We build belt-driven feed axes for machine tools and transfer lines, and we need our own AC servo motor with built-in position feedback for them. It will run from the 200 V three-phase servo drives already in our cabinets.

1. Output: 2 kW at 2,000 rpm, which is 9.55 N m continuous; 28.6 N m for a few seconds; 3,000 rpm at most.
2. Supply: the drive gives 12.3 A continuous. The cabinet holds the stop circuit. No holding brake is needed.
3. Machine face: pilot 110 h7, and four 9 mm holes on a 145 mm circle for M8 screws driven from the motor's side.
4. Pulley: 1:10 taper, 16 mm at its large end and 28 mm long, with a 5 mm key and an M10 x 1.25 nut. The large end stands 18 mm ahead of the machine face.
5. Shaft loads: 980 N radial at the middle of the taper with 392 N axial toward the motor. Bearings must last 20,000 hours at 2,000 rpm under both.
6. Smooth creep feed: cogging under 1% of rated torque.
7. Feedback: 2,500 lines a turn, index and commutation signals, 5 V differential.
8. Cables: our existing plugs fit MIL-DTL-5015 shell 20 receptacles, inserts 20-4 (power) and 20-29 (feedback), both facing up.
9. Surroundings: 40 °C air, coolant spray and oil mist; IP65 with the plugs on.
10. Room: 310 mm long with the shaft, 145 mm wide, 200 mm high without plugs. Mass up to 14 kg, so that one fitter can lift it.
11. Volume: 6,000 a year. This is a middle-priced product: cost matters, but not ahead of life.
12. Making: we have turning, milling, grinding, presswork, winding, painting and assembly. Established suppliers offer castings of all kinds, forgings, extrusions, mouldings, sheet work, circuit boards and standard parts.

# The design

**What the axis asks for**

The radial load sets the bearings and the continuous torque sets the iron. The load acts 32 mm ahead of the machine face. With bearing centres 8.5 and 157 mm behind that face, the front bearing carries 980 × 189/148.5 = 1,247 N and the rear one 267 N.

For torque I start with a rotor 67.8 mm across and 100 mm long. At 9.55 N m the force at its surface is 9.55/0.0339 = 282 N, or about 13 kPa over the cylinder. That is modest for a motor cooled only by its frame. A 70 mm stack with the same slots would save 30 mm, but it needs 1.4 times the current and makes twice the copper heat per length of wire. The length budget allows the 100 mm: 58 of shaft, 33 to the stack, 100 of stack, 31 to the housing's end and 58 for bracket and encoder make 280.

**Winding and magnets**

A distributed winding with eight poles would have to span 45 degrees, about 34 mm at mid-slot, across each end. A coil round one 10 mm tooth has far shorter heads, so I take twelve slots and eight poles. Each tooth carries 72 turns of 0.75 mm wire, and the four coils of a phase are in parallel. With about 1.5 mWb a tooth when hot, the tooth runs at 1.5/(10 × 0.1) = 1.5 T.

I estimate 52 V between lines per 1,000 rpm and 0.87 N m per ampere hot. Rated torque then takes 9.55/0.87 = 11.0 A before drag. With 64 turns of 0.8 mm wire it would be 12.4 A, and 12.9 A with drag in 40 °C air, which is 5% over the drive's continuous figure. The thinner wire costs almost nothing in heat: 72 turns have 31.8 mm² of copper and 64 of the thicker have 32.2. At 3,000 rpm the winding makes 156 V, which a 200 V drive can still push against.

Twelve slots and eight poles cog 24 times a turn, every 15 degrees. I split the rotor into three packs, each turned 5 degrees from the last, so that their cogging largely cancels. Straight magnets would be simpler to place, but I expect over 1 N m of cogging from them.

The 24 neodymium arcs are 3.5 mm thick and bonded to a 60 mm core. At 3,000 rpm a 17.2 g magnet pulls outwards with about 0.0172 × 0.032 × 314² = 54 N, so the eight in a row load the 0.3 mm stainless band over the bond to 8 × 54/(2π × 0.3 × 32.8) = 7 MPa. With some 200 MPa of yield that is enough. It leaves a 0.6 mm running gap.

Both cores are 0.5 mm M400-50A sheets, stamped in progressive dies: 1.2 million of each a year. Bonding varnish holds the stacks together. The winding is cast in heat-conducting epoxy, which fixes the turns and leads their heat to the iron.

**Holding a steel stator in aluminium**

The housing has to shed heat, so it is aluminium. A die-cast one loses: its bore would need draft over 150 mm, and the shrink fit stretches the wall close to what casting alloy yields at. I use a 6063-T6 extrusion, which gets its fins and bolt ways for nothing, and bore it.

The seat is 113.8 H7 for a 114 mm stator, and the housing goes on at 220 °C. At the tight limit the interference is 0.265 mm, so the hoop stress in an even wall is about 70,000 × 0.265/113.8 = 163 MPa against 170 MPa of yield. At the loose limit it is 0.125 mm. Heating to 95 °C takes about 0.1 of that, and the remaining 0.025 mm still holds some 260 N m at a friction of 0.1. Above roughly 115 °C that loosest fit lets go. A spring pin in a groove clocks the stator but isn't there for torque.

**Ends, bearings and shaft**

The front flange is grey iron. It grows with heat much as the bearing does, whereas an aluminium seat of 62 mm would open by about 0.04 mm. Sand casting suits iron at this volume, and turning gives the pilot, bearing seat and spigot.

A sealed 6305 locates the shaft. Its equivalent load is 0.56 × 1,247 + 1.85 × 392 = 1,424 N. With a 20.6 kN rating that gives (20.6/1.424)³ = 3,030 million turns, or 25,000 hours at 2,000 rpm. A steel plate with three M4 screws clamps the outer ring; a shoulder and a circlip hold the inner one.

The rear bearing is a 6204, loaded by a wave washer and free to slide as the frame grows. At 47 mm outside it passes the 69 mm stator bore, so flange and rotor go in as one unit. The rear bracket is die-cast A380, with a steel liner for this bearing so that the sliding fit survives heat.

The shaft is C45, ground on its seats. At the foot of its 16 mm end, bending is 980 × 18.5/402 = 45 MPa and peak torsion is 28,600/804 = 36 MPa, or about 40 MPa at the keyway just ahead. Doubled for the notches, they combine to √(90² + 3 × 80²) = 165 MPa, against about 250 that C45 bears in fatigue. A straight knurl under the front of the core keys the punched bore to the shaft.

Four M5 tie bolts clamp flange, housing and bracket. Their heads sink into the mounting face. Each bolt sits at one side of a corner, so the corner itself can be cut back for the M8 mounting screws: 8.1 mm from hole centre to housing, against 6.5 mm for a socket head's radius.

**Reading the angle**

A disc fixed straight to the motor shaft would be cheaper. But between the front bearing and the encoder, frame and shaft grow apart by about 0.15 mm when hot, and the disc runs only 0.4 mm above its detector. So the encoder has its own pair of 6802 bearings. Its hub is drawn onto a 1:10 taper on the shaft's tail, and a 0.3 mm leaf spring stops its housing turning while giving way to run-out.

At the 21 mm track radius, 2,500 lines are 0.053 mm apart. The glass disc has 0.01 mm of play on its ground spigot, less than a quarter of a line. A moulded ring keeps dust out and holds the light source.

**Leads and sealing**

A ring-shaped circuit board joins the coils. Three AWG14 leads are soldered to it on the bench and cast into the resin, which takes their strain. They rise through a grommet into a die-cast pedestal under the power receptacle. The earth lead ends on a bare spot face inside the same pedestal. The feedback lead plugs into the encoder's board and is long enough to connect before the cover closes.

Every O-ring and flat gasket has a metal stop: 1.5 mm O-rings in 1.2 mm of room, 2 mm ones in 1.6, and 1 mm gaskets squeezed to 0.8. That is 20% throughout. A lip seal runs on the shaft, and sealant shuts the holes of the retainer's screws.

**Building and servicing it**

The stator is wound and cast first, then slid into the hot housing. Pedestal and rear bracket follow. The rotor, already in its flange, is lowered between two centres that hold it off the teeth against the magnets' pull. Then come tie bolts, shaft seal, encoder and cover.

For timing, direct current holds the rotor on phase U while a tubular key sets the hub. The encoder comes off from behind with the motor on its machine, but its taper holds itself and has no jacking thread, so it needs a puller and must be timed again.

**Check against the brief**

1. Output: 9.55 N m is 2 kW at 2,000 rpm. The peak needs about 35 A for seconds; please confirm that your drives give it, as the brief has only their continuous current. Heating, peak torque and 3,000 rpm are to be tested.
2. Supply: not shown yet. With drag I expect 12.9 × 64/72 = 11.5 A in 40 °C air, 0.8 A inside the drive's 12.3 A. That rests on an estimate, so the current at 40 °C is to be measured. No brake is fitted.
3. Machine face: met, with a 110 h7 pilot, four 9 mm holes on 145 mm and 1.6 mm between M8 heads and housing.
4. Pulley: met, with a 1:10 taper of 16 mm, 28 mm long, its large end 18 mm ahead of the face. The key, a DIN 6885 A 5 × 5 × 22, and the M10 x 1.25 nut are bought and come in a bag with each motor. They go on with the pulley: a key left in a bare shaft could fly out on a test run. The model leaves them out, so the bag still needs its own line in the parts list.
5. Bearing life: met by calculation, 25,000 hours with the thrust toward the motor. The same thrust outwards would add to the rear washer's 90 N and leave about 19,000. These are fatigue lives; the grease's life at 95 °C is to be checked with the supplier.
6. Cogging: estimated at 0.03 N m against 0.095 allowed; to be tested.
7. Feedback: met in layout, with 2,500 lines, index and commutation tracks and 5 V signal pairs; accuracy when hot is to be tested.
8. Receptacles: met, shell 20 with inserts 20-4 and 20-29, both upright. Their 28.6 mm rear barrels are to be checked on the supplier's drawing before the dies are cut.
9. IP65 and 40 °C air: to be tested. The MS3102A receptacles are of an unsealed class, so sealed ones that fit your plugs have to be chosen first. I expect about 95 °C at the frame and 100 °C in the winding. Metal that hot burns at a touch, so the housing carries a hot-surface sign ahead of the nameplate. Where hands can reach the motor it also needs a mesh guard, and that need is still missed. The guard's shape has to be worked out with the axis round it, as the room leaves only 7.5 mm at each side, and it has to be in place for the heating test.
10. Room and mass: met at 280 × 130 × 178 mm, inside 310 × 145 × 200. I estimate about 12 kg against 14; to be weighed.
11. Cost: not costed; part prices and labour have to be added up before release. The processes suit 6,000 a year.
12. Making: met for the metal and moulded parts; casting the winding in resin under vacuum has to be added to your trades.

Two weak spots stay open. The housing wall has almost no margin at the tightest shrink fit, and less where fin grooves thin it to 4.8 mm and the pin and earth screw pierce it. The stress there has to be worked out, and the extrusion needs a stronger alloy, such as 6082-T6 with about 250 MPa of yield. The retainer's screw holes leave only 0.85 mm of iron beside the front bearing's seat, so they must be drilled true until flange and retainer get a wider screw circle. A third matters most: there is no temperature sensor in the winding, and the drive's overload setting, which has to keep the frame well below 115 °C, can't feel clogged fins. Before release the winding needs a thermal switch that trips the stop circuit before the stator can let go and tear its live leads. Its wires need a hole through the rear bracket to reach the two free feedback contacts, and a plug so that the cover still comes off. The switch's place in the resin and the wires' way past the encoder have to be worked out, and the heating test has to show that it stays closed at full load. The model doesn't have the switch, its wiring and hole, or the mesh guard yet.

design.py (build123d, millimetres) builds the pieces and their assembly, and ends with product, the parts list, where each made piece names the folder of its shop programs. Its other words: bodies: what moves as one, the first standing still; joins: how the copies of a body hold; joints: a tree, each at 0 in the pose drawn; after: joints that move first; flexible: thin and springy; order: each copy with the way it comes from, and how far; show: about six seconds of the product at work; stands: false if it is held, hung or bolted down; mounted: what a wall, door or bench holds; in_place: wound, tied or threaded where it sits; carries: the load of its use; yearly: how many are made in a year; spec: the ratings, loads, sizes and flows of such a product; drives: what moves each axis; tools: tool points with their payload; harnesses: wires and cables with their ends, holds and runs, cut to length; tolerances: datums, sizes and fits that matter, by piece. Part 1 of 2:

FILE: design.py
"""AC servo motor, 2 kW, 2,000 rpm, 200 V, 12.3 A, with a 130 mm flange, a taper shaft and an optical encoder.

Round pieces are built about Z with Y up. A station is a distance behind the mounting face.
"""
from functools import cache
from math import cos, radians, sin, sqrt, tan

from build123d import *


# General
RATED_VOLTS, RATED_AMPS, RATED_TORQUE, PEAK_TORQUE, TOP_RPM, RADIAL_LOAD, AXIAL_LOAD = 200, 12.3, 9.55, 28.6, 3000, 980, 392
LEAD_IN = 0.5
STOCK, SAND_STOCK = 0.5, 2  # on die-cast and sand-cast faces that are machined
DRAFT_OUT, DRAFT_IN, ROOT_R = 1.2, 3, 0.6
FLIP = Rot(180, 0, 0)
CLEAR = {2: 2.2, 2.5: 2.7, 3: 3.4, 4: 4.5, 5: 5.5}
PITCH = {2: 0.4, 2.5: 0.45, 3: 0.5, 4: 0.7, 5: 0.8}
K5, SLIP = 0.01, 0.02  # a journal's interference and an outer ring's play
SPIGOT_H, SPIGOT_WALL, SPIGOT_PLAY = 5, 3.5, 0.01  # the two spigots centre the rotor in the stator
ORING_CORD, GROOVE_AT, GROOVE_W, GROOVE_DEPTH = 1.5, 1.2, 2, 1.2
GASKET_T, GASKET_GAP = 1, 0.8  # free and squeezed

# Front flange: 130 mm servo face, pilot 110 h7
FRAME = 130
HALF = FRAME / 2
FLANGE_T, FLANGE_CORNER = 14, 16
MOUNT_CIRCLE, MOUNT_HOLE = 145, 9
PILOT_D, PILOT_H = 110, 6
DISH_D, DISH_AT = 102, -5
BOSS_D, BOSS_FOOT_D, BOSS_AT = 44, 52, -11
BLIND_D, BLIND_DEPTH, BLIND_R, BLIND_ANGLES = 12, 5, 43, (30, 150)
TIE_R, TIE_ANGLE, TIE_BORE, TIE_SEAT = 66.5, 31, 10, 6.5
TIE_L = 170
RETAINER_SCREW_R, SINK_D, SUNK_HEAD_D = 34, 11, 8.96
RETAINER_CLEAR = 4.3  # fine series for M4
SEAL_BORE, SEAL_D, SEAL_W = 24, 38, 7
FLANGE_HUB_D, FLANGE_RIB_T, FLANGE_FLOOR = 73, 10, 3.5
THROAT_D, RELIEF_D, RELIEF_MOUTH_D, RELIEF_DEPTH = 30, 44, 54, 2

# Bearings as bore, outside, width and inner ring's shoulder
FRONT_BEARING = (25, 62, 17, 36.6)  # 6305
REAR_BEARING = (20, 47, 14, 28.6)  # 6204
ENCODER_BEARING = (15, 24, 5, 17.9)  # 6802
FRONT_BEARING_AT, REAR_BEARING_AT = 0, 150
RETAINER_D, RETAINER_BORE, RETAINER_T, RETAINER_NIP = 82, 54, 4, 0.2
RETAINER_AT = FRONT_BEARING_AT + FRONT_BEARING[2]
HUB_END = RETAINER_AT - RETAINER_NIP
CLIP_GROOVE_D, CLIP_GROOVE_W, CLIP_T = 23.9, 1.3, 1.2  # DIN 471-25
WAVE_D, WAVE_BORE, WAVE_T, WAVE_ROOM, WAVE_SQUEEZE = 46, 39, 0.5, 2.5, 0.3
LINER_D, LINER_L, LINER_GRIP = 52, 20.5, 0.08
LINER_KNURL, LINER_CLOSE = 3, 0.03  # a band that holds it when hot, and what its bore loses in the press

# Housing
HOUSING_L = 150
HOUSING_END = FLANGE_T + HOUSING_L
ARM, NOTCH = 39.5, 51.5  # half width of the cross's arms, and where the corner's slope meets them
FIN_FIRST, FIN_PITCH, FIN_GAP, FINS_ABOVE, FINS_BELOW = 8.6, 6.4, 3.8, 5, 3
FIN_ROOT_R, FIN_DEEPEST = 62, 11  # the wall under the grooves carries the shrink fit
FLUTE_R, FLUTE_PITCH, FLUTE_FIRST, FLUTES, BOSS_FLUTES = 0.6, 2.25, 25.2, 6, 5
FINE_R, FINE_PITCH, FINE_FLUTES = 0.4, 1.5, 10
FRONT_BORE, REAR_BORE, REAR_BORE_L, EXTRUDED_BORE = 112, 115, 28, 110
SHRINK_FIT = 0.2  # goes on at 220 C, and still grips the smallest stator with the frame at 110 C
TIE_VOID_L, TIE_VOID_W = 7.4, 6.4  # oval ways that pass the tie bolts at the extrusion's tolerance
WINDOW_AT, WINDOW_L, WINDOW_W, WINDOW_R = 150.5, 16, 19, 6
BUSH_L, BUSH_WALL, BUSH_GRIP = 8.6, 1, 0.15
EARTH_AT, LUG_T, LOCK_WASHER_T = 120.5, 0.8, 0.5
EARTH_LAND_D, FOOT_LAND_D, LAND_DEPTH = 9, 5, 0.2  # spot faces, kept free of paint, under the earth lug and the pedestal's feet
NAMEPLATE_AT, NAMEPLATE_L, NAMEPLATE_W, NAMEPLATE_T = 67, 48, 36, 0.3
HOT_SIGN_AT, HOT_SIGN_W = 28.5, 24

# Rear bracket
BRACKET_T = 6
BRACKET_FLOOR = REAR_BEARING_AT + REAR_BEARING[2] + WAVE_ROOM - HOUSING_END
HUB_D, RIB_T, TIE_BOSS_D, SHAFT_HOLE = 61, 3, 8.6, 19
COLLAR_D, COLLAR_WALL, COLLAR_H, POST_R, POST_D = 79.6, 3, 4, 35.5, 8

# Encoder cover
COVER_AT = HOUSING_END + BRACKET_T + GASKET_GAP
COVER_L, COVER_D, COVER_DRAFT, COVER_EDGE = 51.5, 87, 1, 1.2
PAD_W, PAD_H = 43, 60
COVER_WALL, COVER_END_T, PAD_CORNER, PAD_CHANNEL = 3.5, 3, 8, 23
EAR_R, EAR_D, EAR_T, EAR_FOOT_D = 49.5, 11, 5, 9

# Receptacles: MIL-DTL-5015 shell 20, thread 1 1/4-18 UNEF
POWER_AT, FEEDBACK_AT = 143, 202
SHELL_FLANGE, SHELL_FLANGE_T, SHELL_CORNER, SHELL_HOLES = 38.1, 3.2, 4, 29.4
SHELL_D, SHELL_PITCH, SHELL_BORE, SHELL_H = 31.75, 25.4 / 18, 27, 22.5
SHELL_TAIL_D, SHELL_TAIL_L, CUP_END, INSERT_FACE, SHELL_SEAT = 28.6, 7, 11, 6, 30  # shell 20 has a rear barrel of 1 1/8 inch
SHELL_CORD, SHELL_RECESS_D, SHELL_RECESS = 2, 35, 1.6  # O-ring under the flange
POWER_PINS = {"U": (4, 4), "V": (4, -4), "W": (-4, -4), "PE": (-4, 4)}  # insert 20-4: A, B, C and D, clockwise from the key on the mating face
FEEDBACK_RINGS = ((9, 12, 75), (4.3, 5, 90))  # insert 20-29, A to M and N to T, clockwise: radius, contacts and the first one's angle

# Pedestal, about the power receptacle's axis
PEDESTAL_FRONT, PEDESTAL_REAR, PEDESTAL_W = -31, 21, 49
PEDESTAL_SKIRT, PEDESTAL_H, PEDESTAL_TOP, PEDESTAL_CORNER = 9, 25, 38.5, 2
PEDESTAL_WALL, COLUMN_W, FOOT_L, FOOT_W, FOOT_SPAN = 3.2, 9, 4, 3, 38.5
FOOT_H = GASKET_GAP + LAND_DEPTH
EYE_L, EYE_W, EYE_SPAN = 4.4, 8, 34  # the gasket's eyes, each round a screw and its foot

# Shaft: 1:10 taper end of 16 mm, keyway to DIN 6885, tip M10 x 1.25
TIP_AT, TIP_D, TIP_PITCH, TIP_L, TIP_RELIEF_D, TIP_RELIEF_W = -58, 10, 1.25, 12, 8.3, 2
TAPER_D, TAPER_L, TAPER = 16, 28, 1 / 10
TAPER_AT = TIP_AT + TIP_L
SHOULDER_AT, SHOULDER_R = -13.5, 1.5
KEY_AT, KEY_L, KEY_W, KEY_FLOOR, KEY_TURN = -28, 22, 5, 4.3, -10
JOURNAL_AT, ABUTMENT_D, STOP_D, STOP_L = -3.5, 32, 34, 4
CORE_BORE, CORE_GRIP, NECK_D = 30, 0.05, 26
KNURL_L, KNURL_PITCH = 25, 0.5  # a straight knurl, DIN 82 RAA, at the front of the core's seat keys the punched bore
TAIL_D, STUB_AT, STUB_D, STUB_L = 17, 173, 10, 12  # the encoder's stub is a 1:10 taper too

# Stator: 12 slots
SLOTS, SHEETS, SHEET_T, STACK_AT = 12, 200, 0.5, 33
STACK_L = SHEETS * SHEET_T
STACK_END = STACK_AT + STACK_L
HALF_SLOT = 180 / SLOTS
STATOR_D, STATOR_BORE, TOOTH_W = 114, 69, 10
STATOR_LIMITS = [-0.04, 0.065]  # of the punched rim, for the shrink fit in an H7 seat
SLOT_MOUTH, SLOT_TOP, SLOT_FLOOR, SLOT_CORNER = 3, 36.5, 50, 0.8
PEG_R, PEG_HOLE, PEG_PLAY, PEG_L, PEGS = 53, 3, 0.4, 3, 6
# The sheets' notches make a groove from end to end. The pin is set first and clocks the stator as it slides in; the shrink fit carries the torque.
LOCK_PIN_D, LOCK_PIN_L, LOCK_NOTCH_W, LOCK_NOTCH_DEPTH, LOCK_AT = 5, 10, 5.2, 2.3, 131
FILM_T, FILM_BEND, FILM_EDGE, FILM_PLAY = 0.25, 0.6, 1.6, 0.02  # the liner's lips reach under the tooth tips, and the wedge laps them by 2.4
WEDGE_W, WEDGE_T = 8, 0.5
WEDGE_R = SLOT_TOP + FILM_T + 2 * FILM_PLAY
INSULATOR_T = 3  # liners and wedges stand as far out of the core: 3.2 of creepage to earth
INSULATOR_D, INSULATOR_BORE, INSULATOR_WALL, FENCE_R, FENCE_H, LIP_R = 109.2, 70, 1.6, 52.8, 9.8, 36.3
CAP_W, CAP_R = TOOTH_W + 2 * FILM_T + 0.1, 1.6
HEAD_FLAT = CAP_W - 2 * CAP_R
BOARD_POST_D, BOARD_POST_H, BOARD_PIN_D = 4, 15.5, 2
BOARD_T, RING_BOARD_D, RING_BOARD_BORE = 1.6, 111, 72
RING_BOARD_AT = STACK_END + BOARD_POST_H
TAIL_HOLE, LEAD_HOLE, LEAD_R, LEAD_SKEW = 1.05, 2.4, 39.5, -2.5
LEAD_TEETH = {"U": 2, "V": 3, "W": 4}

# Coil: 72 turns of 0.75 mm wire in six layers; four coils in parallel give 52 V per 1,000 rpm and 0.87 N m/A with the magnets at 95 C.
# The winder's needle, 2.2 wide, passes the 3 mm slot mouth and the lane between two finished coils.
WIRE_D, WIRE_PITCH, FIRST_ROW, LANE = 0.75, 0.83, 37.6, 2.9
LAYER_ROWS = (range(14, -1, -1), range(14), range(13, -1, -1), range(1, 14), range(13, 3, -1), range(8, 14))
LAYER_LIFT = 1  # of each layer's rear heads, over the wire that climbs to it
TAIL_END = STACK_L + BOARD_POST_H + BOARD_T + 1

# Resin round the winding, the connection board and the roots of the three leads
RESIN_FRONT, RESIN_COVER, RESIN_REAR_D = 11, 2, 112.4
LEAD_D, SOLDER_H, LEAD_ROOT_L, LEAD_COLLAR_D, LEAD_COLLAR_H = 2.4, 1, 3, 7, 3
RESIN_END = STACK_L + BOARD_POST_H + BOARD_T + RESIN_COVER

# Rotor: 8 poles
POLES, CORE_D, MAGNET_T, MAGNET_EDGE, MAGNET_ARC, MAGNET_L = 8, 60, 3.5, 2.6, 40, 32.8
PACKS = (range(67), range(67, 133), range(133, SHEETS))  # the sheets under each row of magnets
SKEW = 5  # from pack to pack, a third of the cogging period: it leaves 0.03 N m of cogging
BOND, NUB_W, NUB_H, STACKING_R, STACKING_HOLE = 0.03, 2.4, 1, 22, 4
ROTOR_D = CORE_D + 2 * MAGNET_T
BAND_BORE, BAND_T, BAND_LAP = ROTOR_D + 0.2, 0.3, 4
BALANCE_T, BALANCE_R, BALANCE_HOLE, BALANCE_HOLES = 5, 26, 5, 12

# Encoder, its detector toward X
SPRING_AT = HOUSING_END + BRACKET_T + COLLAR_H
SPRING_T, SPRING_D, SPRING_BORE, SPRING_SWING, SPRING_SCREW_R = 0.3, 72, 39, 5, 15.5
LINK_L, LINK_W, LINK_SLIT, LINK_R, TAB_W, TIMING_PAD_L, TIMING_PAD_W = 28, 1.2, 1.2, 29, 6.4, 14, 7.4
ENCODER_AT = SPRING_AT + SPRING_T
ENCODER_D, ENCODER_L, ENCODER_BOSS_D, ENCODER_PLATE_T, ENCODER_LAND_D = 64, 14, 38, 5, 22
SPACER_L, SPACER_PLAY, PRELOAD_D, PRELOAD_BORE, PRELOAD_T = 2, 0.1, 23.4, 19.4, 0.2  # between the two bearings
ENCODER_FACE = ENCODER_AT + ENCODER_L
POCKET_AT, POCKET_L, POCKET_W, POCKET_R, POCKET_DEPTH = 21.5, 14.5, 18, 3.5, 1.5
HUB_DRAW, HUB_L, HUB_BORE_L, HUB_SHOULDER_D, HUB_SHOULDER_L, HUB_FLANGE_D = 1, 26.5, 12, 17.5, 0.6, 24
HUB_NECK_D, HUB_SCREW_SEAT, HUB_SCREW_BORE, HUB_SLOT_W, HUB_SLOT_DEPTH = 15, 16, 8, 3, 2
HUB_AT = STUB_AT + HUB_DRAW
DISC_D, DISC_BORE, DISC_T, TRACK_R = 48, 16, 1, 21
DISC_PLAY = 0.01  # on its ground spigot: the tracks run true within 0.01, under one count
ARRAY_H, DISC_GAP = 0.9, 0.4
HOLDER_H, HOLDER_WALL, HOLDER_SKIRT, HOLDER_SCREW_R, HOLDER_BOSS_D = 11, 1.5, 1.5, 28.5, 5.6
BRIDGE_W, EMITTER_TUBE_D, EMITTER_TUBE_L = 18, 7.8, 6
CAN_D, CAN_RIM_D, CAN_RIM_T, CAN_H, LENS_D, LENS_H, CAN_PLAY = 4.7, 5.4, 0.3, 5.4, 4, 1, 0.1  # TO-18 lens can
DETECTOR_T, DETECTOR_FROM, DETECTOR_R, DETECTOR_W, DETECTOR_SCREW_R, DETECTOR_SCREW_ANGLE = 1, 14, 30, 34, 26.8, 30
STRIP_R, STRIP_PINS, STRIP_PITCH, STRIP_HOLE = 27, 9, 1.27, 0.65
LED_PITCH, LED_HOLE, MAIN_BOARD_BORE, PLUG_R = 2.54, 0.7, 16, 19


def polar(r, angle):
    return r * cos(radians(angle)), r * sin(radians(angle))


def outline(points, plane=Plane.XY):
    """A closed sketch through (x, y) or (x, y, corner radius)."""
    with BuildSketch(plane) as sketch:
        corners = [p[:2] for p in points]
        area = sum(a[0] * b[1] - b[0] * a[1] for a, b in zip(corners, corners[1:] + corners[:1]))
        Polygon(*(corners if area > 0 else corners[::-1]), align=None)
        for radius in sorted({p[2] for p in points if len(p) > 2}):
            spots = [Vector(p[:2]) for p in points if p[2:] == (radius,)]
            fillet([v for v in sketch.vertices() if any((Vector(v) - s).length < 1e-4 for s in spots)], radius)
    return sketch.sketch


def section(points):
    """Half the section of a round piece, through (radius, z)."""
    return outline(points, Plane.XZ)


def sharp_corners(sketch):
    """The vertices of a sketch where its edges meet at an angle."""
    def way(edge, spot):
        return edge % 0 if (edge @ 0 - spot).length < 1e-4 else edge % 1

    found = []
    for vertex in sketch.vertices():
        spot = Vector(vertex)
        edges = [e for e in sketch.edges() if min((e @ 0 - spot).length, (e @ 1 - spot).length) < 1e-4]
        if way(edges[0], spot).cross(way(edges[-1], spot)).length > 0.05:
            found.append(vertex)
    return found


def floor_edges(part, z):
    return [edge for face in part.faces().filter_by(Plane.XY) if abs(face.center().Z - z) < 0.01 for edge in face.edges()]


def ring_section(bore, outside, length, edge):
    a, b = bore / 2, outside / 2
    return section([(a, edge), (a + edge, 0), (b - edge, 0), (b, edge), (b, length - edge), (b - edge, length), (a + edge, length), (a, length - edge)])


def tap_drill_depth(size, depth):
    return depth + 2 * PITCH[size]


@cache
def tapped_hole(size, depth):
    """The room of a blind tapped hole that runs down from z = 0."""
    core, floor = (size - PITCH[size]) / 2, tap_drill_depth(size, depth)
    with BuildPart() as hole:
        revolve(section([(0, 0), (size / 2, 0), (size / 2, -depth), (core, -depth), (core, -floor), (0, -floor - core * tan(radians(20)))]), Axis.Z)
    return hole.part


def spigot_profile(bore, face, way):
    """A spigot's outside from its root to its end, without the O-ring groove."""
    r = (bore - SPIGOT_PLAY) / 2
    return [(r, face), (r, face + way * (SPIGOT_H - LEAD_IN)), (r - LEAD_IN, face + way * SPIGOT_H)]


def groove_section(bore, face, way):
    floor, near, far = bore / 2 - GROOVE_DEPTH, face + way * GROOVE_AT, face + way * (GROOVE_AT + GROOVE_W)
    return section([(floor, near), (bore / 2, near), (bore / 2, far), (floor, far)])


TIE_HOLES = [polar(TIE_R, TIE_ANGLE + 90 * k) for k in range(4)]
MOUNT_HOLES = [polar(MOUNT_CIRCLE / 2, 45 + 90 * k) for k in range(4)]
RETAINER_HOLES = [polar(RETAINER_SCREW_R, 90 + 120 * k) for k in range(3)]
BLIND_HOLES = [polar(BLIND_R, angle) for angle in BLIND_ANGLES]
EAR_HOLES = [polar(EAR_R, 45 + 90 * k) for k in range(4)]
POST_HOLES = [(POST_R, 0), (-POST_R, 0)]
SHELL_SCREWS = [(i * SHELL_HOLES / 2, j * SHELL_HOLES / 2) for i, j in ((-1, -1), (1, -1), (1, 1), (-1, 1))]
FEET = [(i * SHELL_HOLES / 2, j * FOOT_SPAN / 2) for i, j in ((-1, -1), (1, -1), (1, 1), (-1, 1))]
HOLDER_HOLES = [polar(HOLDER_SCREW_R, 60 + 120 * k) for k in range(3)]
DETECTOR_HOLES = [polar(DETECTOR_SCREW_R, side * DETECTOR_SCREW_ANGLE) for side in (1, -1)]
SPRING_HOLES = [(SPRING_SCREW_R, 0), (-SPRING_SCREW_R, 0)]
STRIP_HOLES = [(STRIP_R, ((STRIP_PINS - 1) / 2 - k) * STRIP_PITCH) for k in range(STRIP_PINS)]
LED_HOLES = [(TRACK_R, side * LED_PITCH / 2) for side in (1, -1)]
SHELL_TAP, PEDESTAL_TAP, EAR_TAP, POST_TAP, STUB_TAP, SPRING_TAP = 5.2, 6.5, 7.5, 7.5, 9, 7  # thread depths


# ---------------------------------------------------------------- frame

FLANGE_FRONT = [(PILOT_D / 2 - LEAD_IN, -PILOT_H), (PILOT_D / 2, LEAD_IN - PILOT_H), (PILOT_D / 2, 0)]
SEAL_SEAT = [(SEAL_D / 2 + LEAD_IN, BOSS_AT), (SEAL_D / 2, BOSS_AT + 2 * LEAD_IN), (SEAL_D / 2, BOSS_AT + SEAL_W), (THROAT_D / 2, BOSS_AT + SEAL_W)]
BEARING_SEAT = [(FRONT_BEARING[1] / 2 + LEAD_IN, HUB_END), (FRONT_BEARING[1] / 2, HUB_END - LEAD_IN), (FRONT_BEARING[1] / 2, FRONT_BEARING_AT),
                (RELIEF_MOUTH_D / 2, FRONT_BEARING_AT), (RELIEF_D / 2, FRONT_BEARING_AT - RELIEF_DEPTH), (THROAT_D / 2, FRONT_BEARING_AT - RELIEF_DEPTH)]


@cache
def flange_casting():
    stock, lean, rim = SAND_STOCK, 0.4, FRONT_BORE / 2 - SPIGOT_WALL - SAND_STOCK
    front, back, hub_end, floor = BOSS_AT - stock, FLANGE_T + stock, HUB_END + stock, FRONT_BEARING_AT + stock
    seal, throat, seat = SEAL_D / 2 - stock, THROAT_D / 2 - stock, FRONT_BEARING[1] / 2 - stock
    with BuildPart() as casting:
        with BuildSketch(Plane.XY.offset(-stock)):
            RectangleRounded(FRAME + lean, FRAME + lean, FLANGE_CORNER)
        extrude(amount=back + stock, taper=DRAFT_OUT)
        # Seal boss, dished pilot and spigot
        revolve(section([(0, front), (BOSS_D / 2 - 1, front), (BOSS_FOOT_D / 2, DISH_AT, 3), (DISH_D / 2, DISH_AT, 1),
                         (DISH_D / 2 + lean, -PILOT_H - stock), (PILOT_D / 2 + stock, -PILOT_H - stock), (PILOT_D / 2 + stock + lean, -stock, 2),
                         (HALF - stock, -stock), (HALF - stock, back), (FRONT_BORE / 2 + stock + lean, back, 2),
                         (FRONT_BORE / 2 + stock, back + SPIGOT_H), (rim + lean, back + SPIGOT_H),
                         (rim, hub_end), (0, hub_end)]), Axis.Z)
        # Cast bore
        revolve(section([(0, front), (seal, front), (seal - lean, front + SEAL_W, 1.5), (throat, front + SEAL_W), (throat - lean, -stock), (throat, floor),
                         (seat - 2 * lean, floor, 2), (seat, hub_end), (0, hub_end)]), Axis.Z, mode=Mode.SUBTRACT)
        # Three pockets between the ribs that the retainer's screws pass through
        with BuildSketch(Plane.XY.offset(hub_end)) as pockets:
            Circle(rim - lean)
            Circle(FLANGE_HUB_D / 2, mode=Mode.SUBTRACT)
            with PolarLocations(rim / 2, 3, 90):
                Rectangle(rim + 2, FLANGE_RIB_T, mode=Mode.SUBTRACT)
            fillet(sharp_corners(pockets.sketch_local), 5)
        extrude(amount=FLANGE_FLOOR - hub_end, taper=DRAFT_IN, mode=Mode.SUBTRACT)
        fillet(floor_edges(casting.part, FLANGE_FLOOR), 3)
    return casting.part


def make_front_flange():
    near, far, step, rim = BOSS_AT - 2 * SAND_STOCK, FLANGE_T + 2 * SPIGOT_H, DISH_D / 2 - 2, FRONT_BORE / 2 - SPIGOT_WALL
    with BuildPart() as flange:
        add(flange_casting())
        revolve(section([(0, near), (0, BOSS_AT), (step, BOSS_AT), (step, -PILOT_H), *FLANGE_FRONT, (FRAME, 0), (FRAME, near)]), Axis.Z, mode=Mode.SUBTRACT)
        revolve(section([(0, BOSS_AT), *SEAL_SEAT, *BEARING_SEAT[::-1], (rim, HUB_END), (rim, FLANGE_T + SPIGOT_H),
                         *spigot_profile(FRONT_BORE, FLANGE_T, 1)[::-1], (FRAME, FLANGE_T), (FRAME, far), (0, far)]), Axis.Z, mode=Mode.SUBTRACT)
        revolve(groove_section(FRONT_BORE, FLANGE_T, 1), Axis.Z, mode=Mode.SUBTRACT)
        with Locations(*MOUNT_HOLES):
            Hole(MOUNT_HOLE / 2)
        with Locations(*[Pos(x, y) * FLIP for x, y in TIE_HOLES]):
            CounterBoreHole(CLEAR[5] / 2, TIE_BORE / 2, TIE_SEAT)
        with Locations(*[Pos(x, y, DISH_AT) * FLIP for x, y in RETAINER_HOLES]):
            CounterSinkHole(RETAINER_CLEAR / 2, SINK_D / 2, counter_sink_angle=90)
        with Locations(*[Pos(x, y, DISH_AT) * FLIP for x, y in BLIND_HOLES]):
            Hole(BLIND_D / 2, BLIND_DEPTH)
    return flange.part


def cross_points(boss_corner, fin_corner, root):
    """The outline that housing and rear bracket share."""
    quarter = [(HALF, -ARM, fin_corner), (HALF, ARM, boss_corner), (NOTCH, ARM, root), (ARM, NOTCH, root)]
    return [(x * c - y * s, x * s + y * c, r) for c, s in ((1, 0), (0, 1), (-1, 0), (0, -1)) for x, y, r in quarter]


@cache
def housing_profile():
    """The extruded section: a pinwheel of four bolt bosses, finned at the sides and flat above and below."""
    side = []
    for y in [-FIN_FIRST - k * FIN_PITCH for k in reversed(range(FINS_ABOVE))] + [FIN_FIRST + k * FIN_PITCH for k in range(FINS_BELOW)]:
        root, low, high = max(sqrt(FIN_ROOT_R ** 2 - y ** 2), HALF - FIN_DEEPEST), y - FIN_GAP / 2, y + FIN_GAP / 2
        side += [(HALF, low, 0.8), (root, low, 1.5), (root, high, 1.5), (HALF, high, 0.8)]
    corners = cross_points(2, 1.2, 0.5)
    half = [corners[0], *side, *corners[1:8]]
    flutes = [FLUTE_FIRST + k * FLUTE_PITCH for k in range(FLUTES)]
    with BuildSketch() as profile:
        add(outline(half + [(-x, -y, r) for x, y, r in half]))
        with PolarLocations(0, 4):
            with Locations(*[(HALF, y) for y in flutes], *[(NOTCH + (k + 0.6) * FLUTE_PITCH, ARM) for k in range(BOSS_FLUTES)]):
                Circle(FLUTE_R, mode=Mode.SUBTRACT)
        with PolarLocations(HALF, 2, 90):
            with Locations(*[(0, -y) for y in flutes]):
                Circle(FLUTE_R, mode=Mode.SUBTRACT)
        with PolarLocations((ARM + NOTCH) / sqrt(2) + FINE_R / 4, 4, 45):
            with GridLocations(0, FINE_PITCH, 1, FINE_FLUTES):
                Circle(FINE_R, mode=Mode.SUBTRACT)
        Circle(EXTRUDED_BORE / 2, mode=Mode.SUBTRACT)
        with PolarLocations(0, 4):
            with Locations(TIE_HOLES[0]):
                SlotOverall(TIE_VOID_L, TIE_VOID_W, mode=Mode.SUBTRACT)
    return profile.sketch


STATOR_SEAT_R = (STATOR_D - SHRINK_FIT) / 2
HOUSING_BORE = [(REAR_BORE / 2 + 0.4, HOUSING_L), (REAR_BORE / 2, HOUSING_L - 1), (REAR_BORE / 2, HOUSING_L - REAR_BORE_L),
                (STATOR_SEAT_R, HOUSING_L - REAR_BORE_L - 2), (STATOR_SEAT_R, STACK_AT - FLANGE_T), (FRONT_BORE / 2, STACK_AT - FLANGE_T),
                (FRONT_BORE / 2, 1), (FRONT_BORE / 2 + 0.4, 0)]


def make_housing():
    top = Plane((0, HALF, -FLANGE_T), x_dir=(0, 0, 1), z_dir=(0, 1, 0))
    with BuildPart() as housing:
        extrude(housing_profile(), HOUSING_L)
        revolve(section([(0, HOUSING_L), *HOUSING_BORE, (0, 0)]), Axis.Z, mode=Mode.SUBTRACT)
        with BuildSketch(top):
            with Locations((WINDOW_AT, 0)):
                RectangleRounded(WINDOW_L, WINDOW_W, WINDOW_R)
        extrude(amount=-HALF / 2, mode=Mode.SUBTRACT)
        with Locations(*[top.location * Pos(POWER_AT + x, y) for x, y in SHELL_SCREWS]):
            add(tapped_hole(3, PEDESTAL_TAP), mode=Mode.SUBTRACT)
        for station, d in ((LOCK_AT, LOCK_PIN_D), (EARTH_AT, 4)):  # both lie inside the pedestal's gasket
            with Locations(top.location * Pos(station, 0)):
                Hole(d / 2, HALF / 2)
        with BuildSketch(top):
            with Locations((EARTH_AT, 0)):
                Circle(EARTH_LAND_D / 2)
            with Locations(*[(POWER_AT + x, y) for x, y in FEET]):
                Circle(FOOT_LAND_D / 2)
        extrude(amount=-LAND_DEPTH, mode=Mode.SUBTRACT)
    return housing.part


LINER_SEAT = [(LINER_D / 2 + LEAD_IN, BRACKET_FLOOR - LINER_L), (LINER_D / 2, BRACKET_FLOOR - LINER_L + LEAD_IN), (LINER_D / 2, BRACKET_FLOOR),
              (SHAFT_HOLE / 2 + LEAD_IN, BRACKET_FLOOR), (SHAFT_HOLE / 2, BRACKET_FLOOR + LEAD_IN), (SHAFT_HOLE / 2, BRACKET_T + 1)]


@cache
def bracket_casting():
    end, hub_end, top = -SPIGOT_H - STOCK, BRACKET_FLOOR - LINER_L - STOCK, BRACKET_T + COLLAR_H + STOCK
    collar = COLLAR_D / 2
    with BuildPart() as casting:
        extrude(outline(cross_points(2, 1.2, 1), Plane.XY.offset(-STOCK)), BRACKET_T + STOCK, taper=2)
        # Spigot and bearing hub
        revolve(section([(0, 0), (HALF - 2, 0), (HALF - 2, -STOCK), (REAR_BORE / 2 + STOCK + 0.3, -STOCK, ROOT_R),
                         (REAR_BORE / 2 + STOCK, end), (HUB_D / 2, end), (HUB_D / 2 - 0.5, hub_end), (0, hub_end)]), Axis.Z)
        # Pilot for the cover, with two posts for the encoder's spring
        with BuildSketch(Plane.XY.offset(BRACKET_T)) as pilot:
            Circle(collar)
            Circle(collar - COLLAR_WALL, mode=Mode.SUBTRACT)
            with Locations(*POST_HOLES):
                Circle(POST_D / 2)
            fillet(sharp_corners(pilot.sketch_local), 2)
        extrude(amount=COLLAR_H + STOCK, taper=DRAFT_IN)
        with BuildSketch(Plane.XY.offset(BRACKET_T)):  # bosses that give the tie bolts two diameters of thread
            with Locations(*TIE_HOLES):
                Circle(TIE_BOSS_D / 2)
        extrude(amount=COLLAR_H + STOCK, taper=DRAFT_IN)
        rim = casting.faces().filter_by(Plane.XY).filter_by_position(Axis.Z, BRACKET_T - 0.1, BRACKET_T + 0.1).sort_by(SortBy.AREA)[-1].outer_wire().edges()
        fillet([edge for edge in floor_edges(casting.part, BRACKET_T) if edge not in rim], ROOT_R)
        # Cored bore
        revolve(section([(0, hub_end), (LINER_D / 2 - 0.3, hub_end), (LINER_D / 2 - 1, BRACKET_FLOOR - STOCK, ROOT_R), (SHAFT_HOLE / 2 - 0.4, BRACKET_FLOOR - STOCK),
                         (SHAFT_HOLE / 2 - 0.8, BRACKET_T), (0, BRACKET_T)]), Axis.Z, mode=Mode.SUBTRACT)
        # Four pockets between ribs and screw bosses
        with BuildSketch(Plane.XY.offset(end)) as pockets:
            Circle(REAR_BORE / 2 - SPIGOT_WALL)
            Circle(HUB_D / 2 + 0.5, mode=Mode.SUBTRACT)
            with PolarLocations(EAR_R, 4, 45):
                Rectangle(EAR_R, RIB_T, mode=Mode.SUBTRACT)
            with PolarLocations(EAR_R + 4.5, 4, 45):
                SlotOverall(17, 8, mode=Mode.SUBTRACT)
            with PolarLocations(POST_R - POST_D / 2, 2):
                SlotOverall(2 * POST_D, POST_D, mode=Mode.SUBTRACT)
            fillet(sharp_corners(pockets.sketch_local), 2)
        extrude(amount=BRACKET_FLOOR - end, taper=3.5, mode=Mode.SUBTRACT)
        fillet(floor_edges(casting.part, BRACKET_FLOOR), 1)
        with BuildSketch(Plane.XY.offset(BRACKET_T)):  # cored leads for the cover screws
            with Locations(*EAR_HOLES):
                Circle(3.2 / 2)
        extrude(amount=-EAR_TAP, taper=2.5, mode=Mode.SUBTRACT)
    return casting.part


def make_rear_bracket():
    hub_end, top, clear = BRACKET_FLOOR - LINER_L, BRACKET_T + COLLAR_H, HUB_D / 2 + 1.5
    with BuildPart() as bracket:
        add(bracket_casting())
        revolve(section([(FRAME, hub_end - 1), (FRAME, 0), *spigot_profile(REAR_BORE, 0, -1), (clear, -SPIGOT_H), (clear, hub_end),
                         *LINER_SEAT, (0, BRACKET_T + 1), (0, hub_end - 1)]), Axis.Z, mode=Mode.SUBTRACT)
        revolve(groove_section(REAR_BORE, 0, -1), Axis.Z, mode=Mode.SUBTRACT)
        split(bisect_by=Plane.XY.offset(top), keep=Keep.BOTTOM)
        with Locations(*TIE_HOLES):
            Hole(5 / 2)
        with Locations(*[(x, y, BRACKET_T) for x, y in EAR_HOLES]):
            add(tapped_hole(4, EAR_TAP), mode=Mode.SUBTRACT)
        with Locations(*[(x, y, top) for x, y in POST_HOLES]):
            add(tapped_hole(3, POST_TAP), mode=Mode.SUBTRACT)
    return bracket.part


def make_bearing_liner():
    with BuildPart() as liner:
        revolve(ring_section(REAR_BEARING[1] + SLIP + LINER_CLOSE, LINER_D + LINER_GRIP, LINER_L, LEAD_IN), Axis.Z)
    return liner.part


def make_bearing_retainer():
    with BuildPart() as retainer:
        with BuildSketch():
            Circle(RETAINER_D / 2)
            Circle(RETAINER_BORE / 2, mode=Mode.SUBTRACT)
        extrude(amount=RETAINER_T)
        with Locations(*RETAINER_HOLES):
            Hole(4 / 2)
    return retainer.part


def cover_outline(top):
    with BuildSketch() as keyhole:
        Circle(COVER_D / 2)
        Rectangle(PAD_W, top, align=(Align.CENTER, Align.MIN))
        fillet(sharp_corners(keyhole.sketch), 2.5)
    return keyhole.sketch


def cover_room():
    """The cover's mouth; the pad's corners stay full for its blind screw holes."""
    with BuildSketch() as room:
        Circle(COVER_D / 2 - COVER_WALL)
        Rectangle(PAD_W - 2 * COVER_WALL, PAD_H - PAD_CORNER, align=(Align.CENTER, Align.MIN))
        Rectangle(PAD_CHANNEL, PAD_H - COVER_WALL, align=(Align.CENTER, Align.MIN))
        fillet(sharp_corners(room.sketch), 2.2)
    return room.sketch


def cover_ears():
    with BuildSketch() as ears:
        with PolarLocations(EAR_R - EAR_D / 2, 4, 45):
            SlotOverall(2 * EAR_D, EAR_D)
    return ears.sketch


@cache
def cover_casting():
    with BuildPart() as casting:
        extrude(cover_outline(PAD_H + STOCK + COVER_L * tan(radians(COVER_DRAFT))), COVER_L, taper=COVER_DRAFT)
        fillet(casting.faces().sort_by(Axis.Z)[-1].edges(), COVER_EDGE)
        extrude(cover_ears(), EAR_T, taper=DRAFT_IN)
        extrude(cover_room(), COVER_L - COVER_END_T, taper=1.4, mode=Mode.SUBTRACT)
        fillet(casting.faces().filter_by(Plane.XY).sort_by(Axis.Z)[-2].edges(), 0.9)
        with BuildSketch():  # bare feet take the screws' force and limit the gasket's squeeze
            with Locations(*EAR_HOLES):
                Circle(EAR_FOOT_D / 2)
        extrude(amount=-GASKET_GAP, taper=10)
    return casting.part


def make_encoder_cover():
    pad = Plane((0, PAD_H, FEEDBACK_AT - COVER_AT), x_dir=(0, 0, 1), z_dir=(0, 1, 0))
    with BuildPart() as cover:
        add(cover_casting())
        split(bisect_by=pad, keep=Keep.BOTTOM)
        with BuildSketch(pad):
            Circle(SHELL_SEAT / 2)
        extrude(amount=-PAD_CORNER - 2, mode=Mode.SUBTRACT)
        with BuildSketch(pad):
            Circle(SHELL_RECESS_D / 2)
        extrude(amount=-SHELL_RECESS, mode=Mode.SUBTRACT)
        with Locations(*[pad.location * Pos(x, y) for x, y in SHELL_SCREWS]):
            add(tapped_hole(3, SHELL_TAP), mode=Mode.SUBTRACT)
        with Locations(*EAR_HOLES):
            Hole(CLEAR[4] / 2)
    return cover.part


def pedestal_level(z, inset=0):
    """The pedestal's outline at height z: a drafted skirt, then a frustum up to the receptacle."""
    lean = min(z, PEDESTAL_SKIRT) * tan(radians(DRAFT_IN if inset else 2))
    share = max(z - PEDESTAL_SKIRT, 0) / (PEDESTAL_H - PEDESTAL_SKIRT)
    front, rear, side = [(size - lean) * (1 - share) + PEDESTAL_TOP / 2 * share - inset for size in (-PEDESTAL_FRONT, PEDESTAL_REAR, PEDESTAL_W / 2)]
    with BuildSketch(Plane.XY.offset(z)) as level:
        with Locations(((rear - front) / 2, 0)):
            RectangleRounded(front + rear, 2 * side, PEDESTAL_CORNER)
    return level.sketch


def pedestal_columns():
    """Four columns round the screws, tied to the side walls; the rear ones fill their corners."""
    with BuildSketch() as columns:
        for x, y in SHELL_SCREWS:
            extra = COLUMN_W if x > 0 else 0
            with Locations((x + extra / 2, y * (1 + 2 * COLUMN_W / SHELL_HOLES))):
                RectangleRounded(COLUMN_W + extra + 3, 3 * COLUMN_W + 3, COLUMN_W / 2 + 1)
    return columns.sketch


@cache
def pedestal_casting():
    roof = PEDESTAL_H - PEDESTAL_WALL
    with BuildPart() as room:
        loft([pedestal_level(z, PEDESTAL_WALL) for z in (0, PEDESTAL_SKIRT, roof)], ruled=True)
        with BuildSketch(Plane.XY.offset(PEDESTAL_H)):
            add(pedestal_columns())
        extrude(amount=-PEDESTAL_H, taper=DRAFT_IN, mode=Mode.SUBTRACT)
        fillet(floor_edges(room.part, roof), ROOT_R)
    with BuildPart() as pedestal:
        loft([pedestal_level(z) for z in (0, PEDESTAL_SKIRT, PEDESTAL_H)], ruled=True)
        add(room.part, mode=Mode.SUBTRACT)
        with BuildSketch(Plane.XY.offset(roof)):
            Circle(SHELL_SEAT / 2)
        extrude(amount=PEDESTAL_WALL, taper=5.5, mode=Mode.SUBTRACT)
        with BuildSketch(Plane.XY.offset(roof)):  # the bore runs on down the columns' corners
            Circle(SHELL_SEAT / 2)
        extrude(amount=-roof, taper=-DRAFT_IN, mode=Mode.SUBTRACT)
        with BuildSketch(Plane.XY.offset(PEDESTAL_H)):
            Circle(SHELL_RECESS_D / 2)
        extrude(amount=-SHELL_RECESS, taper=8, mode=Mode.SUBTRACT)
        with BuildSketch():
            with Locations(*SHELL_SCREWS):
                Circle(CLEAR[3] / 2 + PEDESTAL_H * tan(radians(2)))
        extrude(amount=PEDESTAL_H, taper=2, mode=Mode.SUBTRACT)
        with BuildSketch():
            with Locations(*FEET):
                RectangleRounded(FOOT_L, FOOT_W, 1)
        extrude(amount=-FOOT_H - STOCK, taper=8)
    return pedestal.part


def make_pedestal():
    """Its four feet are faced and kept bare: they limit the gasket's squeeze and earth the pedestal on the housing's spot faces."""
    with BuildPart() as pedestal:
        add(pedestal_casting())
        split(bisect_by=Plane.XY.offset(-FOOT_H))
    return pedestal.part


def make_pedestal_gasket():
    """A frame with four eyes, so that water in the screw holes stays outside."""
    with BuildPart() as gasket:
        with BuildSketch():
            add(pedestal_level(0))
            add(pedestal_level(0, PEDESTAL_WALL), mode=Mode.SUBTRACT)
            with GridLocations(SHELL_HOLES, EYE_SPAN, 2, 2):
                RectangleRounded(EYE_L + 2 * PEDESTAL_WALL, EYE_W + 2 * PEDESTAL_WALL, 1.2 + PEDESTAL_WALL)
                RectangleRounded(EYE_L, EYE_W, 1.2, mode=Mode.SUBTRACT)
        extrude(amount=GASKET_T)
    return gasket.part


def make_lead_grommet():
    """Lines the housing's window."""
    with BuildPart() as grommet:
        for out, foot, top, mode in ((BUSH_WALL, 0, BUSH_WALL, Mode.ADD), (BUSH_GRIP, -BUSH_L, 0, Mode.ADD), (-BUSH_WALL, -BUSH_L, BUSH_WALL, Mode.SUBTRACT)):
            with BuildSketch(Plane.XY.offset(top)):
                RectangleRounded(WINDOW_L + 2 * out, WINDOW_W + 2 * out, WINDOW_R + out)
            extrude(amount=foot - top, taper=0.6, mode=mode)
    return grommet.part


def make_cover_gasket():
    with BuildPart() as gasket:
        with BuildSketch():
            add(cover_outline(PAD_H))
            add(cover_room(), mode=Mode.SUBTRACT)
        extrude(amount=GASKET_T)
    return gasket.part


def make_nameplate():
    with BuildPart() as plate:
        with BuildSketch():
            RectangleRounded(NAMEPLATE_L, NAMEPLATE_W, 1.5)
        extrude(amount=NAMEPLATE_T)
    return plate.part


def make_hot_sign():
    with BuildPart() as sign:
        with BuildSketch():
            RectangleRounded(HOT_SIGN_W, HOT_SIGN_W, 1.5)
        extrude(amount=NAMEPLATE_T)
    return sign.part


# ---------------------------------------------------------------- stator

def slot_half_width(depth):
    """Half a slot's width between parallel-sided teeth, at that distance from the axis."""
    return (depth * sin(radians(HALF_SLOT)) - TOOTH_W / 2) / cos(radians(HALF_SLOT))


def slot_points():
    """One slot along X, open to the bore."""
    half = [(STATOR_BORE / 2 - 1.5, SLOT_MOUTH / 2, 0.3), (SLOT_TOP, SLOT_MOUTH / 2, 0.3), (SLOT_TOP, slot_half_width(SLOT_TOP), 0.3),
            (SLOT_FLOOR, slot_half_width(SLOT_FLOOR), SLOT_CORNER)]
    return [(x, -y, r) for x, y, r in half] + half[::-1]


def toothed_ring(outside, bore):
    with BuildSketch() as ring:
        Circle(outside / 2)
        Circle(bore / 2, mode=Mode.SUBTRACT)
        slot = outline(slot_points())
        with PolarLocations(0, SLOTS, HALF_SLOT):
            add(slot, mode=Mode.SUBTRACT)
    return ring.sketch


LOCK_NOTCH = [(side * LOCK_NOTCH_W / 2, STATOR_D / 2 + out, 0.3) for side, out in ((-1, -LOCK_NOTCH_DEPTH), (1, -LOCK_NOTCH_DEPTH), (1, 0.5), (-1, 0.5))]


def make_stator_lamination():
    with BuildPart() as sheet:
        extrude(toothed_ring(STATOR_D, STATOR_BORE), SHEET_T)
        with PolarLocations(PEG_R, PEGS):
            Hole(PEG_HOLE / 2)
        extrude(outline(LOCK_NOTCH), SHEET_T, mode=Mode.SUBTRACT)
    return sheet.part


def cap_hollow():
    """The room under a tooth's cap."""
    a, b = LIP_R + INSULATOR_WALL, SLOT_FLOOR
    with BuildPart() as hollow:
        with BuildSketch():
            with Locations(((a + b) / 2, 0)):
                RectangleRounded(b - a, TOOTH_W - 2 * INSULATOR_WALL, 1.5)
        extrude(amount=INSULATOR_T, taper=DRAFT_IN)
        fillet(floor_edges(hollow.part, INSULATOR_T), ROOT_R)
    return hollow.part


@cache
def insulator_body():
    """A plate that covers the core's end, with a hollow, round-shouldered cap and a lip on each tooth, and a fence round the coils."""
    face, cap_l = Plane.XY.offset(INSULATOR_T), FENCE_R - LIP_R
    with BuildPart() as cap:
        with BuildSketch(Plane.YZ.offset(LIP_R)):
            with Locations((0, INSULATOR_T)):
                SlotOverall(CAP_W, 2 * CAP_R)
        extrude(amount=cap_l - 0.3)
        split(bisect_by=face)
        with BuildSketch(face):
            with Locations((LIP_R, 0)):
                Rectangle(INSULATOR_WALL, TOOTH_W - 0.4)
        extrude(amount=FENCE_H - INSULATOR_T, taper=1)
    hollow = cap_hollow()
    with BuildPart() as body:
        extrude(toothed_ring(INSULATOR_D, INSULATOR_BORE), INSULATOR_T)
        a, b = FENCE_R - INSULATOR_WALL / 2, FENCE_R + INSULATOR_WALL / 2
        revolve(section([(a, INSULATOR_T, ROOT_R), (a - 1, INSULATOR_T), (a - 1, 0), (b + 1, 0), (b + 1, INSULATOR_T), (b, INSULATOR_T, ROOT_R),
                         (b - 0.17, FENCE_H), (a + 0.17, FENCE_H)]), Axis.Z)
        with PolarLocations(0, SLOTS):
            add(cap.part)
            add(hollow, mode=Mode.SUBTRACT)
        with BuildSketch():
            with PolarLocations(PEG_R, PEGS):
                Circle((PEG_HOLE - PEG_PLAY) / 2)
        extrude(amount=-PEG_L, taper=3)
    return body.part


def make_front_insulator():
    with BuildPart() as insulator:
        add(insulator_body())
    return insulator.part


def make_rear_insulator():
    with BuildPart() as insulator:
        add(insulator_body())
        for d, foot, top in ((BOARD_POST_D, INSULATOR_T, BOARD_POST_H), (BOARD_PIN_D, BOARD_POST_H, BOARD_POST_H + BOARD_T + 0.5)):
            with BuildSketch(Plane.XY.offset(foot)):
                with PolarLocations(FENCE_R, PEGS, HALF_SLOT):
                    Circle(d / 2)
            extrude(amount=top - foot, taper=1)
    return insulator.part


def liner_corners(inset):
    """Lip's edge, knee and heel of the slot liner's upper half, that far inside the slot's wall."""
    shift, top, floor = inset / cos(radians(HALF_SLOT)), SLOT_TOP + inset, SLOT_FLOOR - inset
    return (top, FILM_EDGE), (top, slot_half_width(top) - shift), (floor, slot_half_width(floor) - shift)


LINER_FILM_L = STACK_L + 2 * INSULATOR_T


def make_slot_liner():
    (edge_out, *bends_out), (edge_in, *bends_in) = liner_corners(FILM_PLAY), liner_corners(FILM_PLAY + FILM_T)
    half = [*[(*bend, FILM_BEND + FILM_T) for bend in bends_out[::-1]], edge_out, edge_in, *[(*bend, FILM_BEND) for bend in bends_in]]
    with BuildPart() as liner:
        extrude(outline(half + [(p[0], -p[1], *p[2:]) for p in half[::-1]]), LINER_FILM_L)
    return liner.part


def make_slot_wedge():
    with BuildPart() as wedge:
        with BuildSketch():
            RectangleRounded(LINER_FILM_L, WEDGE_W, 1.5)
        extrude(amount=WEDGE_T)
    return wedge.part


def coil_sides():
    """The wire's straight runs through the two slots in winding order, as (radial, across, layer)."""
    return [(FIRST_ROW + row * WIRE_PITCH, side * ((CAP_W + WIRE_D) / 2 + layer * WIRE_PITCH), layer)
            for layer, rows in enumerate(LAYER_ROWS) for row in rows for side in (1, -1)]


def coil_runs():
    """Start and end of each straight run; the heads join them, and climb at the rear where the layers cross."""
    sides, z, runs = coil_sides(), TAIL_END, []
    for k, (x, y, layer) in enumerate(sides):
        if k == len(sides) - 1:
            end = TAIL_END
        elif k % 2:
            next_x, _, next_layer = sides[k + 1]
            end = STACK_L + INSULATOR_T + LAYER_LIFT * (layer if next_x == x else next_layer)
        else:
            end = -INSULATOR_T
        runs.append((Vector(x, y, z), Vector(x, y, end)))
        z = end
    return runs


def make_coil():
    runs = coil_runs()
    with BuildPart() as coil:
        with BuildLine() as wire:
            for (start, end), following in zip(runs, runs[1:] + [None]):
                Line(start, end)
                if following:
                    along, span = (end - start).normalized(), following[0] - end
                    across, radius = Vector(0, span.Y, 0).normalized(), (abs(span.Y) - HEAD_FLAT) / 2
                    knee = end + (along + across) * radius
                    TangentArc(end, knee, tangent=along)
                    flat = Line(knee, knee + across * HEAD_FLAT)
                    if span.X:  # the second knee steps on to the next row
                        Spline([flat @ 1 + along * (u - radius) + across * v + Vector(span.X * angle / 90, 0, 0)
                                for angle in range(0, 91, 15) for u, v in [polar(radius, angle)]], tangents=(across, -along), tangent_scalars=(1, 1))
                    else:
                        TangentArc(flat @ 1, following[0], tangent=across)
        with BuildSketch(Plane(runs[0][0], z_dir=(0, 0, -1))):
            Circle(WIRE_D / 2)
        sweep(path=wire.wire(), clean=False)
    return coil.part


def coil_tails(tooth):
    """Where the start and the finish of that tooth's coil pass through the connection board."""
    c, s = polar(1, 2 * HALF_SLOT * tooth)
    return [(x * c - y * s, x * s + y * c) for x, y, _ in (coil_sides()[0], coil_sides()[-1])]


LEAD_PADS = {phase: polar(LEAD_R, 2 * HALF_SLOT * tooth + LEAD_SKEW) for phase, tooth in LEAD_TEETH.items()}

def make_connection_board():
    with BuildPart() as board:
        with BuildSketch():
            Circle(RING_BOARD_D / 2)
            Circle(RING_BOARD_BORE / 2, mode=Mode.SUBTRACT)
            with Locations(*[tail for tooth in range(SLOTS) for tail in coil_tails(tooth)]):
                Circle(TAIL_HOLE / 2, mode=Mode.SUBTRACT)
            with Locations(*LEAD_PADS.values()):
                Circle(LEAD_HOLE / 2, mode=Mode.SUBTRACT)
            with PolarLocations(FENCE_R, PEGS, HALF_SLOT):
                Circle((BOARD_PIN_D + PEG_PLAY) / 2, mode=Mode.SUBTRACT)
        extrude(amount=BOARD_T)
    return board.part


def coil_room():
    """What one wound tooth takes out of the resin; the resin between its turns is not drawn."""
    rows, ends = [x for x, _, _ in coil_sides()], [end.Z for _, end in coil_runs()[:-1]]
    near, far, half = min(rows) - WIRE_PITCH / 2, max(rows) + WIRE_PITCH / 2, abs(coil_sides()[-1][1]) + WIRE_PITCH / 2
    head = half - HEAD_FLAT / 2
    with BuildPart() as room:
        with BuildSketch(Plane.YZ.offset(near)):
            with Locations((0, (min(ends) + max(ends)) / 2)):
                RectangleRounded(2 * half, max(ends) - min(ends) + 2 * head, head)
        extrude(amount=far - near)
        for side in (1, -1):
            split(bisect_by=Plane((0, 0, 0), z_dir=polar(1, side * (HALF_SLOT - 90))).offset(LANE / 2))
    return room.part


def make_stator_resin():
    """Cast under vacuum in a mould with a mandrel. It bonds the turns, parts the phases in each slot, leads their heat to the core and grips the leads."""
    heel, wedge = liner_corners(FILM_PLAY + FILM_T)[2], (WEDGE_R + WEDGE_T, WEDGE_W / 2)
    slot = outline([wedge, (*heel, FILM_BEND), (heel[0], -heel[1], FILM_BEND), (wedge[0], -wedge[1])])
    inside = [FLIP * make_front_insulator(), Pos(0, 0, STACK_L) * make_rear_insulator(), Pos(0, 0, STACK_L + BOARD_POST_H) * make_connection_board()]
    room = coil_room()
    with BuildPart() as resin:
        for d, foot, top in ((INSULATOR_D, -RESIN_FRONT, -INSULATOR_T), (RESIN_REAR_D, STACK_L + INSULATOR_T, RESIN_END)):
            revolve(section([(INSULATOR_BORE / 2, foot), (d / 2, foot), (d / 2, top), (INSULATOR_BORE / 2, top)]), Axis.Z)
        with BuildSketch(Plane.XY.offset(-INSULATOR_T)):
            with PolarLocations(0, SLOTS, HALF_SLOT):
                add(slot)
        extrude(amount=LINER_FILM_L)
        with BuildSketch(Plane.XY.offset(RESIN_END)):
            with Locations(*LEAD_PADS.values()):
                Circle(LEAD_COLLAR_D / 2)
        extrude(amount=LEAD_COLLAR_H, taper=10)
        with PolarLocations(0, SLOTS):
            add(room, mode=Mode.SUBTRACT)
        add(inside, mode=Mode.SUBTRACT)
        with BuildSketch(Plane.XY.offset(STACK_L + INSULATOR_T)):
            with Locations(*[tail for tooth in range(SLOTS) for tail in coil_tails(tooth)]):
                Circle(TAIL_HOLE / 2)
        extrude(amount=TAIL_END - STACK_L - INSULATOR_T, mode=Mode.SUBTRACT)
        with BuildSketch(Plane.XY.offset(RESIN_END + LEAD_COLLAR_H)):
            with Locations(*LEAD_PADS.values()):
                Circle(LEAD_D / 2)
        extrude(amount=-LEAD_COLLAR_H - RESIN_COVER - BOARD_T, mode=Mode.SUBTRACT)
    return resin.part


# ---------------------------------------------------------------- rotor

def rise(d, at, edge=LEAD_IN):
    """A chamfered step up to diameter d."""
    return [(d / 2 - edge, at), (d / 2, at + edge)]


def fall(d, at, edge=LEAD_IN):
    """A chamfered step down from diameter d."""
    return [(d / 2, at - edge), (d / 2 - edge, at)]


CORE_SEAT_AT, CORE_SEAT_END = STACK_AT - BALANCE_T, STACK_END + BALANCE_T + 1
REAR_JOURNAL_END, SHAFT_END = REAR_BEARING_AT + REAR_BEARING[2] + LEAD_IN, STUB_AT + STUB_L


def shaft_profile(extra=0):
    """The shaft from tip to stub, without its grooves; extra is the grinding stock on the diameter."""
    small, large, seal = TAPER_D - TAPER * TAPER_L + extra, TAPER_D + extra, SEAL_BORE + extra
    front, core, rear, stub = FRONT_BEARING[0] + K5 + extra, CORE_BORE + CORE_GRIP + extra, REAR_BEARING[0] + K5 + extra, STUB_D + extra
    return [*rise(TIP_D, TIP_AT, 0.9), (TIP_D / 2, TAPER_AT), (small / 2, TAPER_AT), (large / 2, TAPER_AT + TAPER_L), (large / 2, SHOULDER_AT, SHOULDER_R),
            *rise(seal, SHOULDER_AT, 1 + extra / 2), (seal / 2, JOURNAL_AT - 1 + extra), (front / 2, JOURNAL_AT + extra), (front / 2, RETAINER_AT),
            *rise(ABUTMENT_D, RETAINER_AT), (ABUTMENT_D / 2, CORE_SEAT_AT - STOP_L), *rise(STOP_D, CORE_SEAT_AT - STOP_L),
            *fall(STOP_D, CORE_SEAT_AT), (core / 2, CORE_SEAT_AT), *fall(core, CORE_SEAT_END, 1 + extra / 2), (NECK_D / 2, CORE_SEAT_END),
            *fall(NECK_D, REAR_BEARING_AT), (rear / 2, REAR_BEARING_AT), *fall(rear, REAR_JOURNAL_END, LEAD_IN + extra / 2), (TAIL_D / 2, REAR_JOURNAL_END),
            *fall(TAIL_D, STUB_AT), (stub / 2, STUB_AT),
            *fall(stub - TAPER * (STUB_L - LEAD_IN), SHAFT_END, LEAD_IN + extra / 2)]


SHAFT_GROOVES = [(TIP_RELIEF_D, TAPER_AT, TIP_RELIEF_W), (CLIP_GROOVE_D, FRONT_BEARING_AT, CLIP_GROOVE_W)]  # floor, rear flank, width
CENTRE_HOLE = 3


def make_shaft():
    with BuildPart() as shaft:
        revolve(section([(0, TIP_AT + CENTRE_HOLE / 2 / tan(radians(30))), (CENTRE_HOLE / 2, TIP_AT), *shaft_profile(), (0, SHAFT_END)]), Axis.Z)
        for d, at, width in SHAFT_GROOVES:
            revolve(section([(d / 2, at - width), (d / 2 + 1, at - width), (d / 2 + 1, at), (d / 2, at)]), Axis.Z, mode=Mode.SUBTRACT)
        with BuildSketch(Plane((0, KEY_FLOOR, KEY_AT), x_dir=(0, 0, 1), z_dir=(0, 1, 0))):
            SlotOverall(KEY_L, KEY_W)
        extrude(amount=TAPER_D / 2, mode=Mode.SUBTRACT)
        with Locations((0, 0, SHAFT_END)):
            add(tapped_hole(4, STUB_TAP), mode=Mode.SUBTRACT)
    return shaft.part


def make_rotor_lamination():
    with BuildPart() as sheet:
        with BuildSketch() as flat:
            Circle(CORE_D / 2)
            with PolarLocations(CORE_D / 2, POLES, 180 / POLES):  # nubs that space the magnets and carry their torque
                RectangleRounded(2 * NUB_H, NUB_W, 0.4)
            Circle(CORE_BORE / 2, mode=Mode.SUBTRACT)
            with PolarLocations(STACKING_R, 4):
                Circle(STACKING_HOLE / 2, mode=Mode.SUBTRACT)
        extrude(amount=SHEET_T)
    return sheet.part


def make_magnet():
    """A crowned arc, for a sine-shaped back EMF."""
    seat, edge, half = CORE_D / 2 + BOND, CORE_D / 2 + MAGNET_EDGE, MAGNET_ARC / 2
    with BuildPart() as magnet:
        with BuildSketch():
            with BuildLine():
                ThreePointArc(polar(edge, -half), (ROTOR_D / 2, 0), polar(edge, half))
                Line(polar(edge, half), polar(seat, half))
                ThreePointArc(polar(seat, half), (seat, 0), polar(seat, -half))
                Line(polar(seat, -half), polar(edge, -half))
            make_face()
        extrude(amount=MAGNET_L)
    return magnet.part


def make_magnet_band():
    with BuildPart() as band:
        with BuildSketch():
            Circle(BAND_BORE / 2 + BAND_T)
            Circle(BAND_BORE / 2, mode=Mode.SUBTRACT)
        extrude(amount=STACK_L + 2 * BAND_LAP)
    return band.part


def make_balance_ring():
    with BuildPart() as ring:
        revolve(ring_section(CORE_BORE, ROTOR_D, BALANCE_T, LEAD_IN), Axis.Z)
        with PolarLocations(BALANCE_R, BALANCE_HOLES):  # pockets for balancing putty
            Hole(BALANCE_HOLE / 2)
    return ring.part


# ---------------------------------------------------------------- encoder

HOLDER_PILOT_R = ENCODER_D / 2 - HOLDER_WALL
ENCODER_BACK = [(HOLDER_PILOT_R - 0.3, ENCODER_L), (HOLDER_PILOT_R, ENCODER_L - 0.3), (HOLDER_PILOT_R, ENCODER_L - HOLDER_SKIRT - 0.2),
                (ENCODER_D / 2, ENCODER_L - HOLDER_SKIRT - 0.2)]
ENCODER_FRONT = [*rise(ENCODER_BOSS_D, 0), (ENCODER_BOSS_D / 2, ENCODER_L - ENCODER_PLATE_T, 1), (ENCODER_D / 2, ENCODER_L - ENCODER_PLATE_T)]
ENCODER_LAND = ENCODER_L - 2 * ENCODER_BEARING[2] - SPACER_L
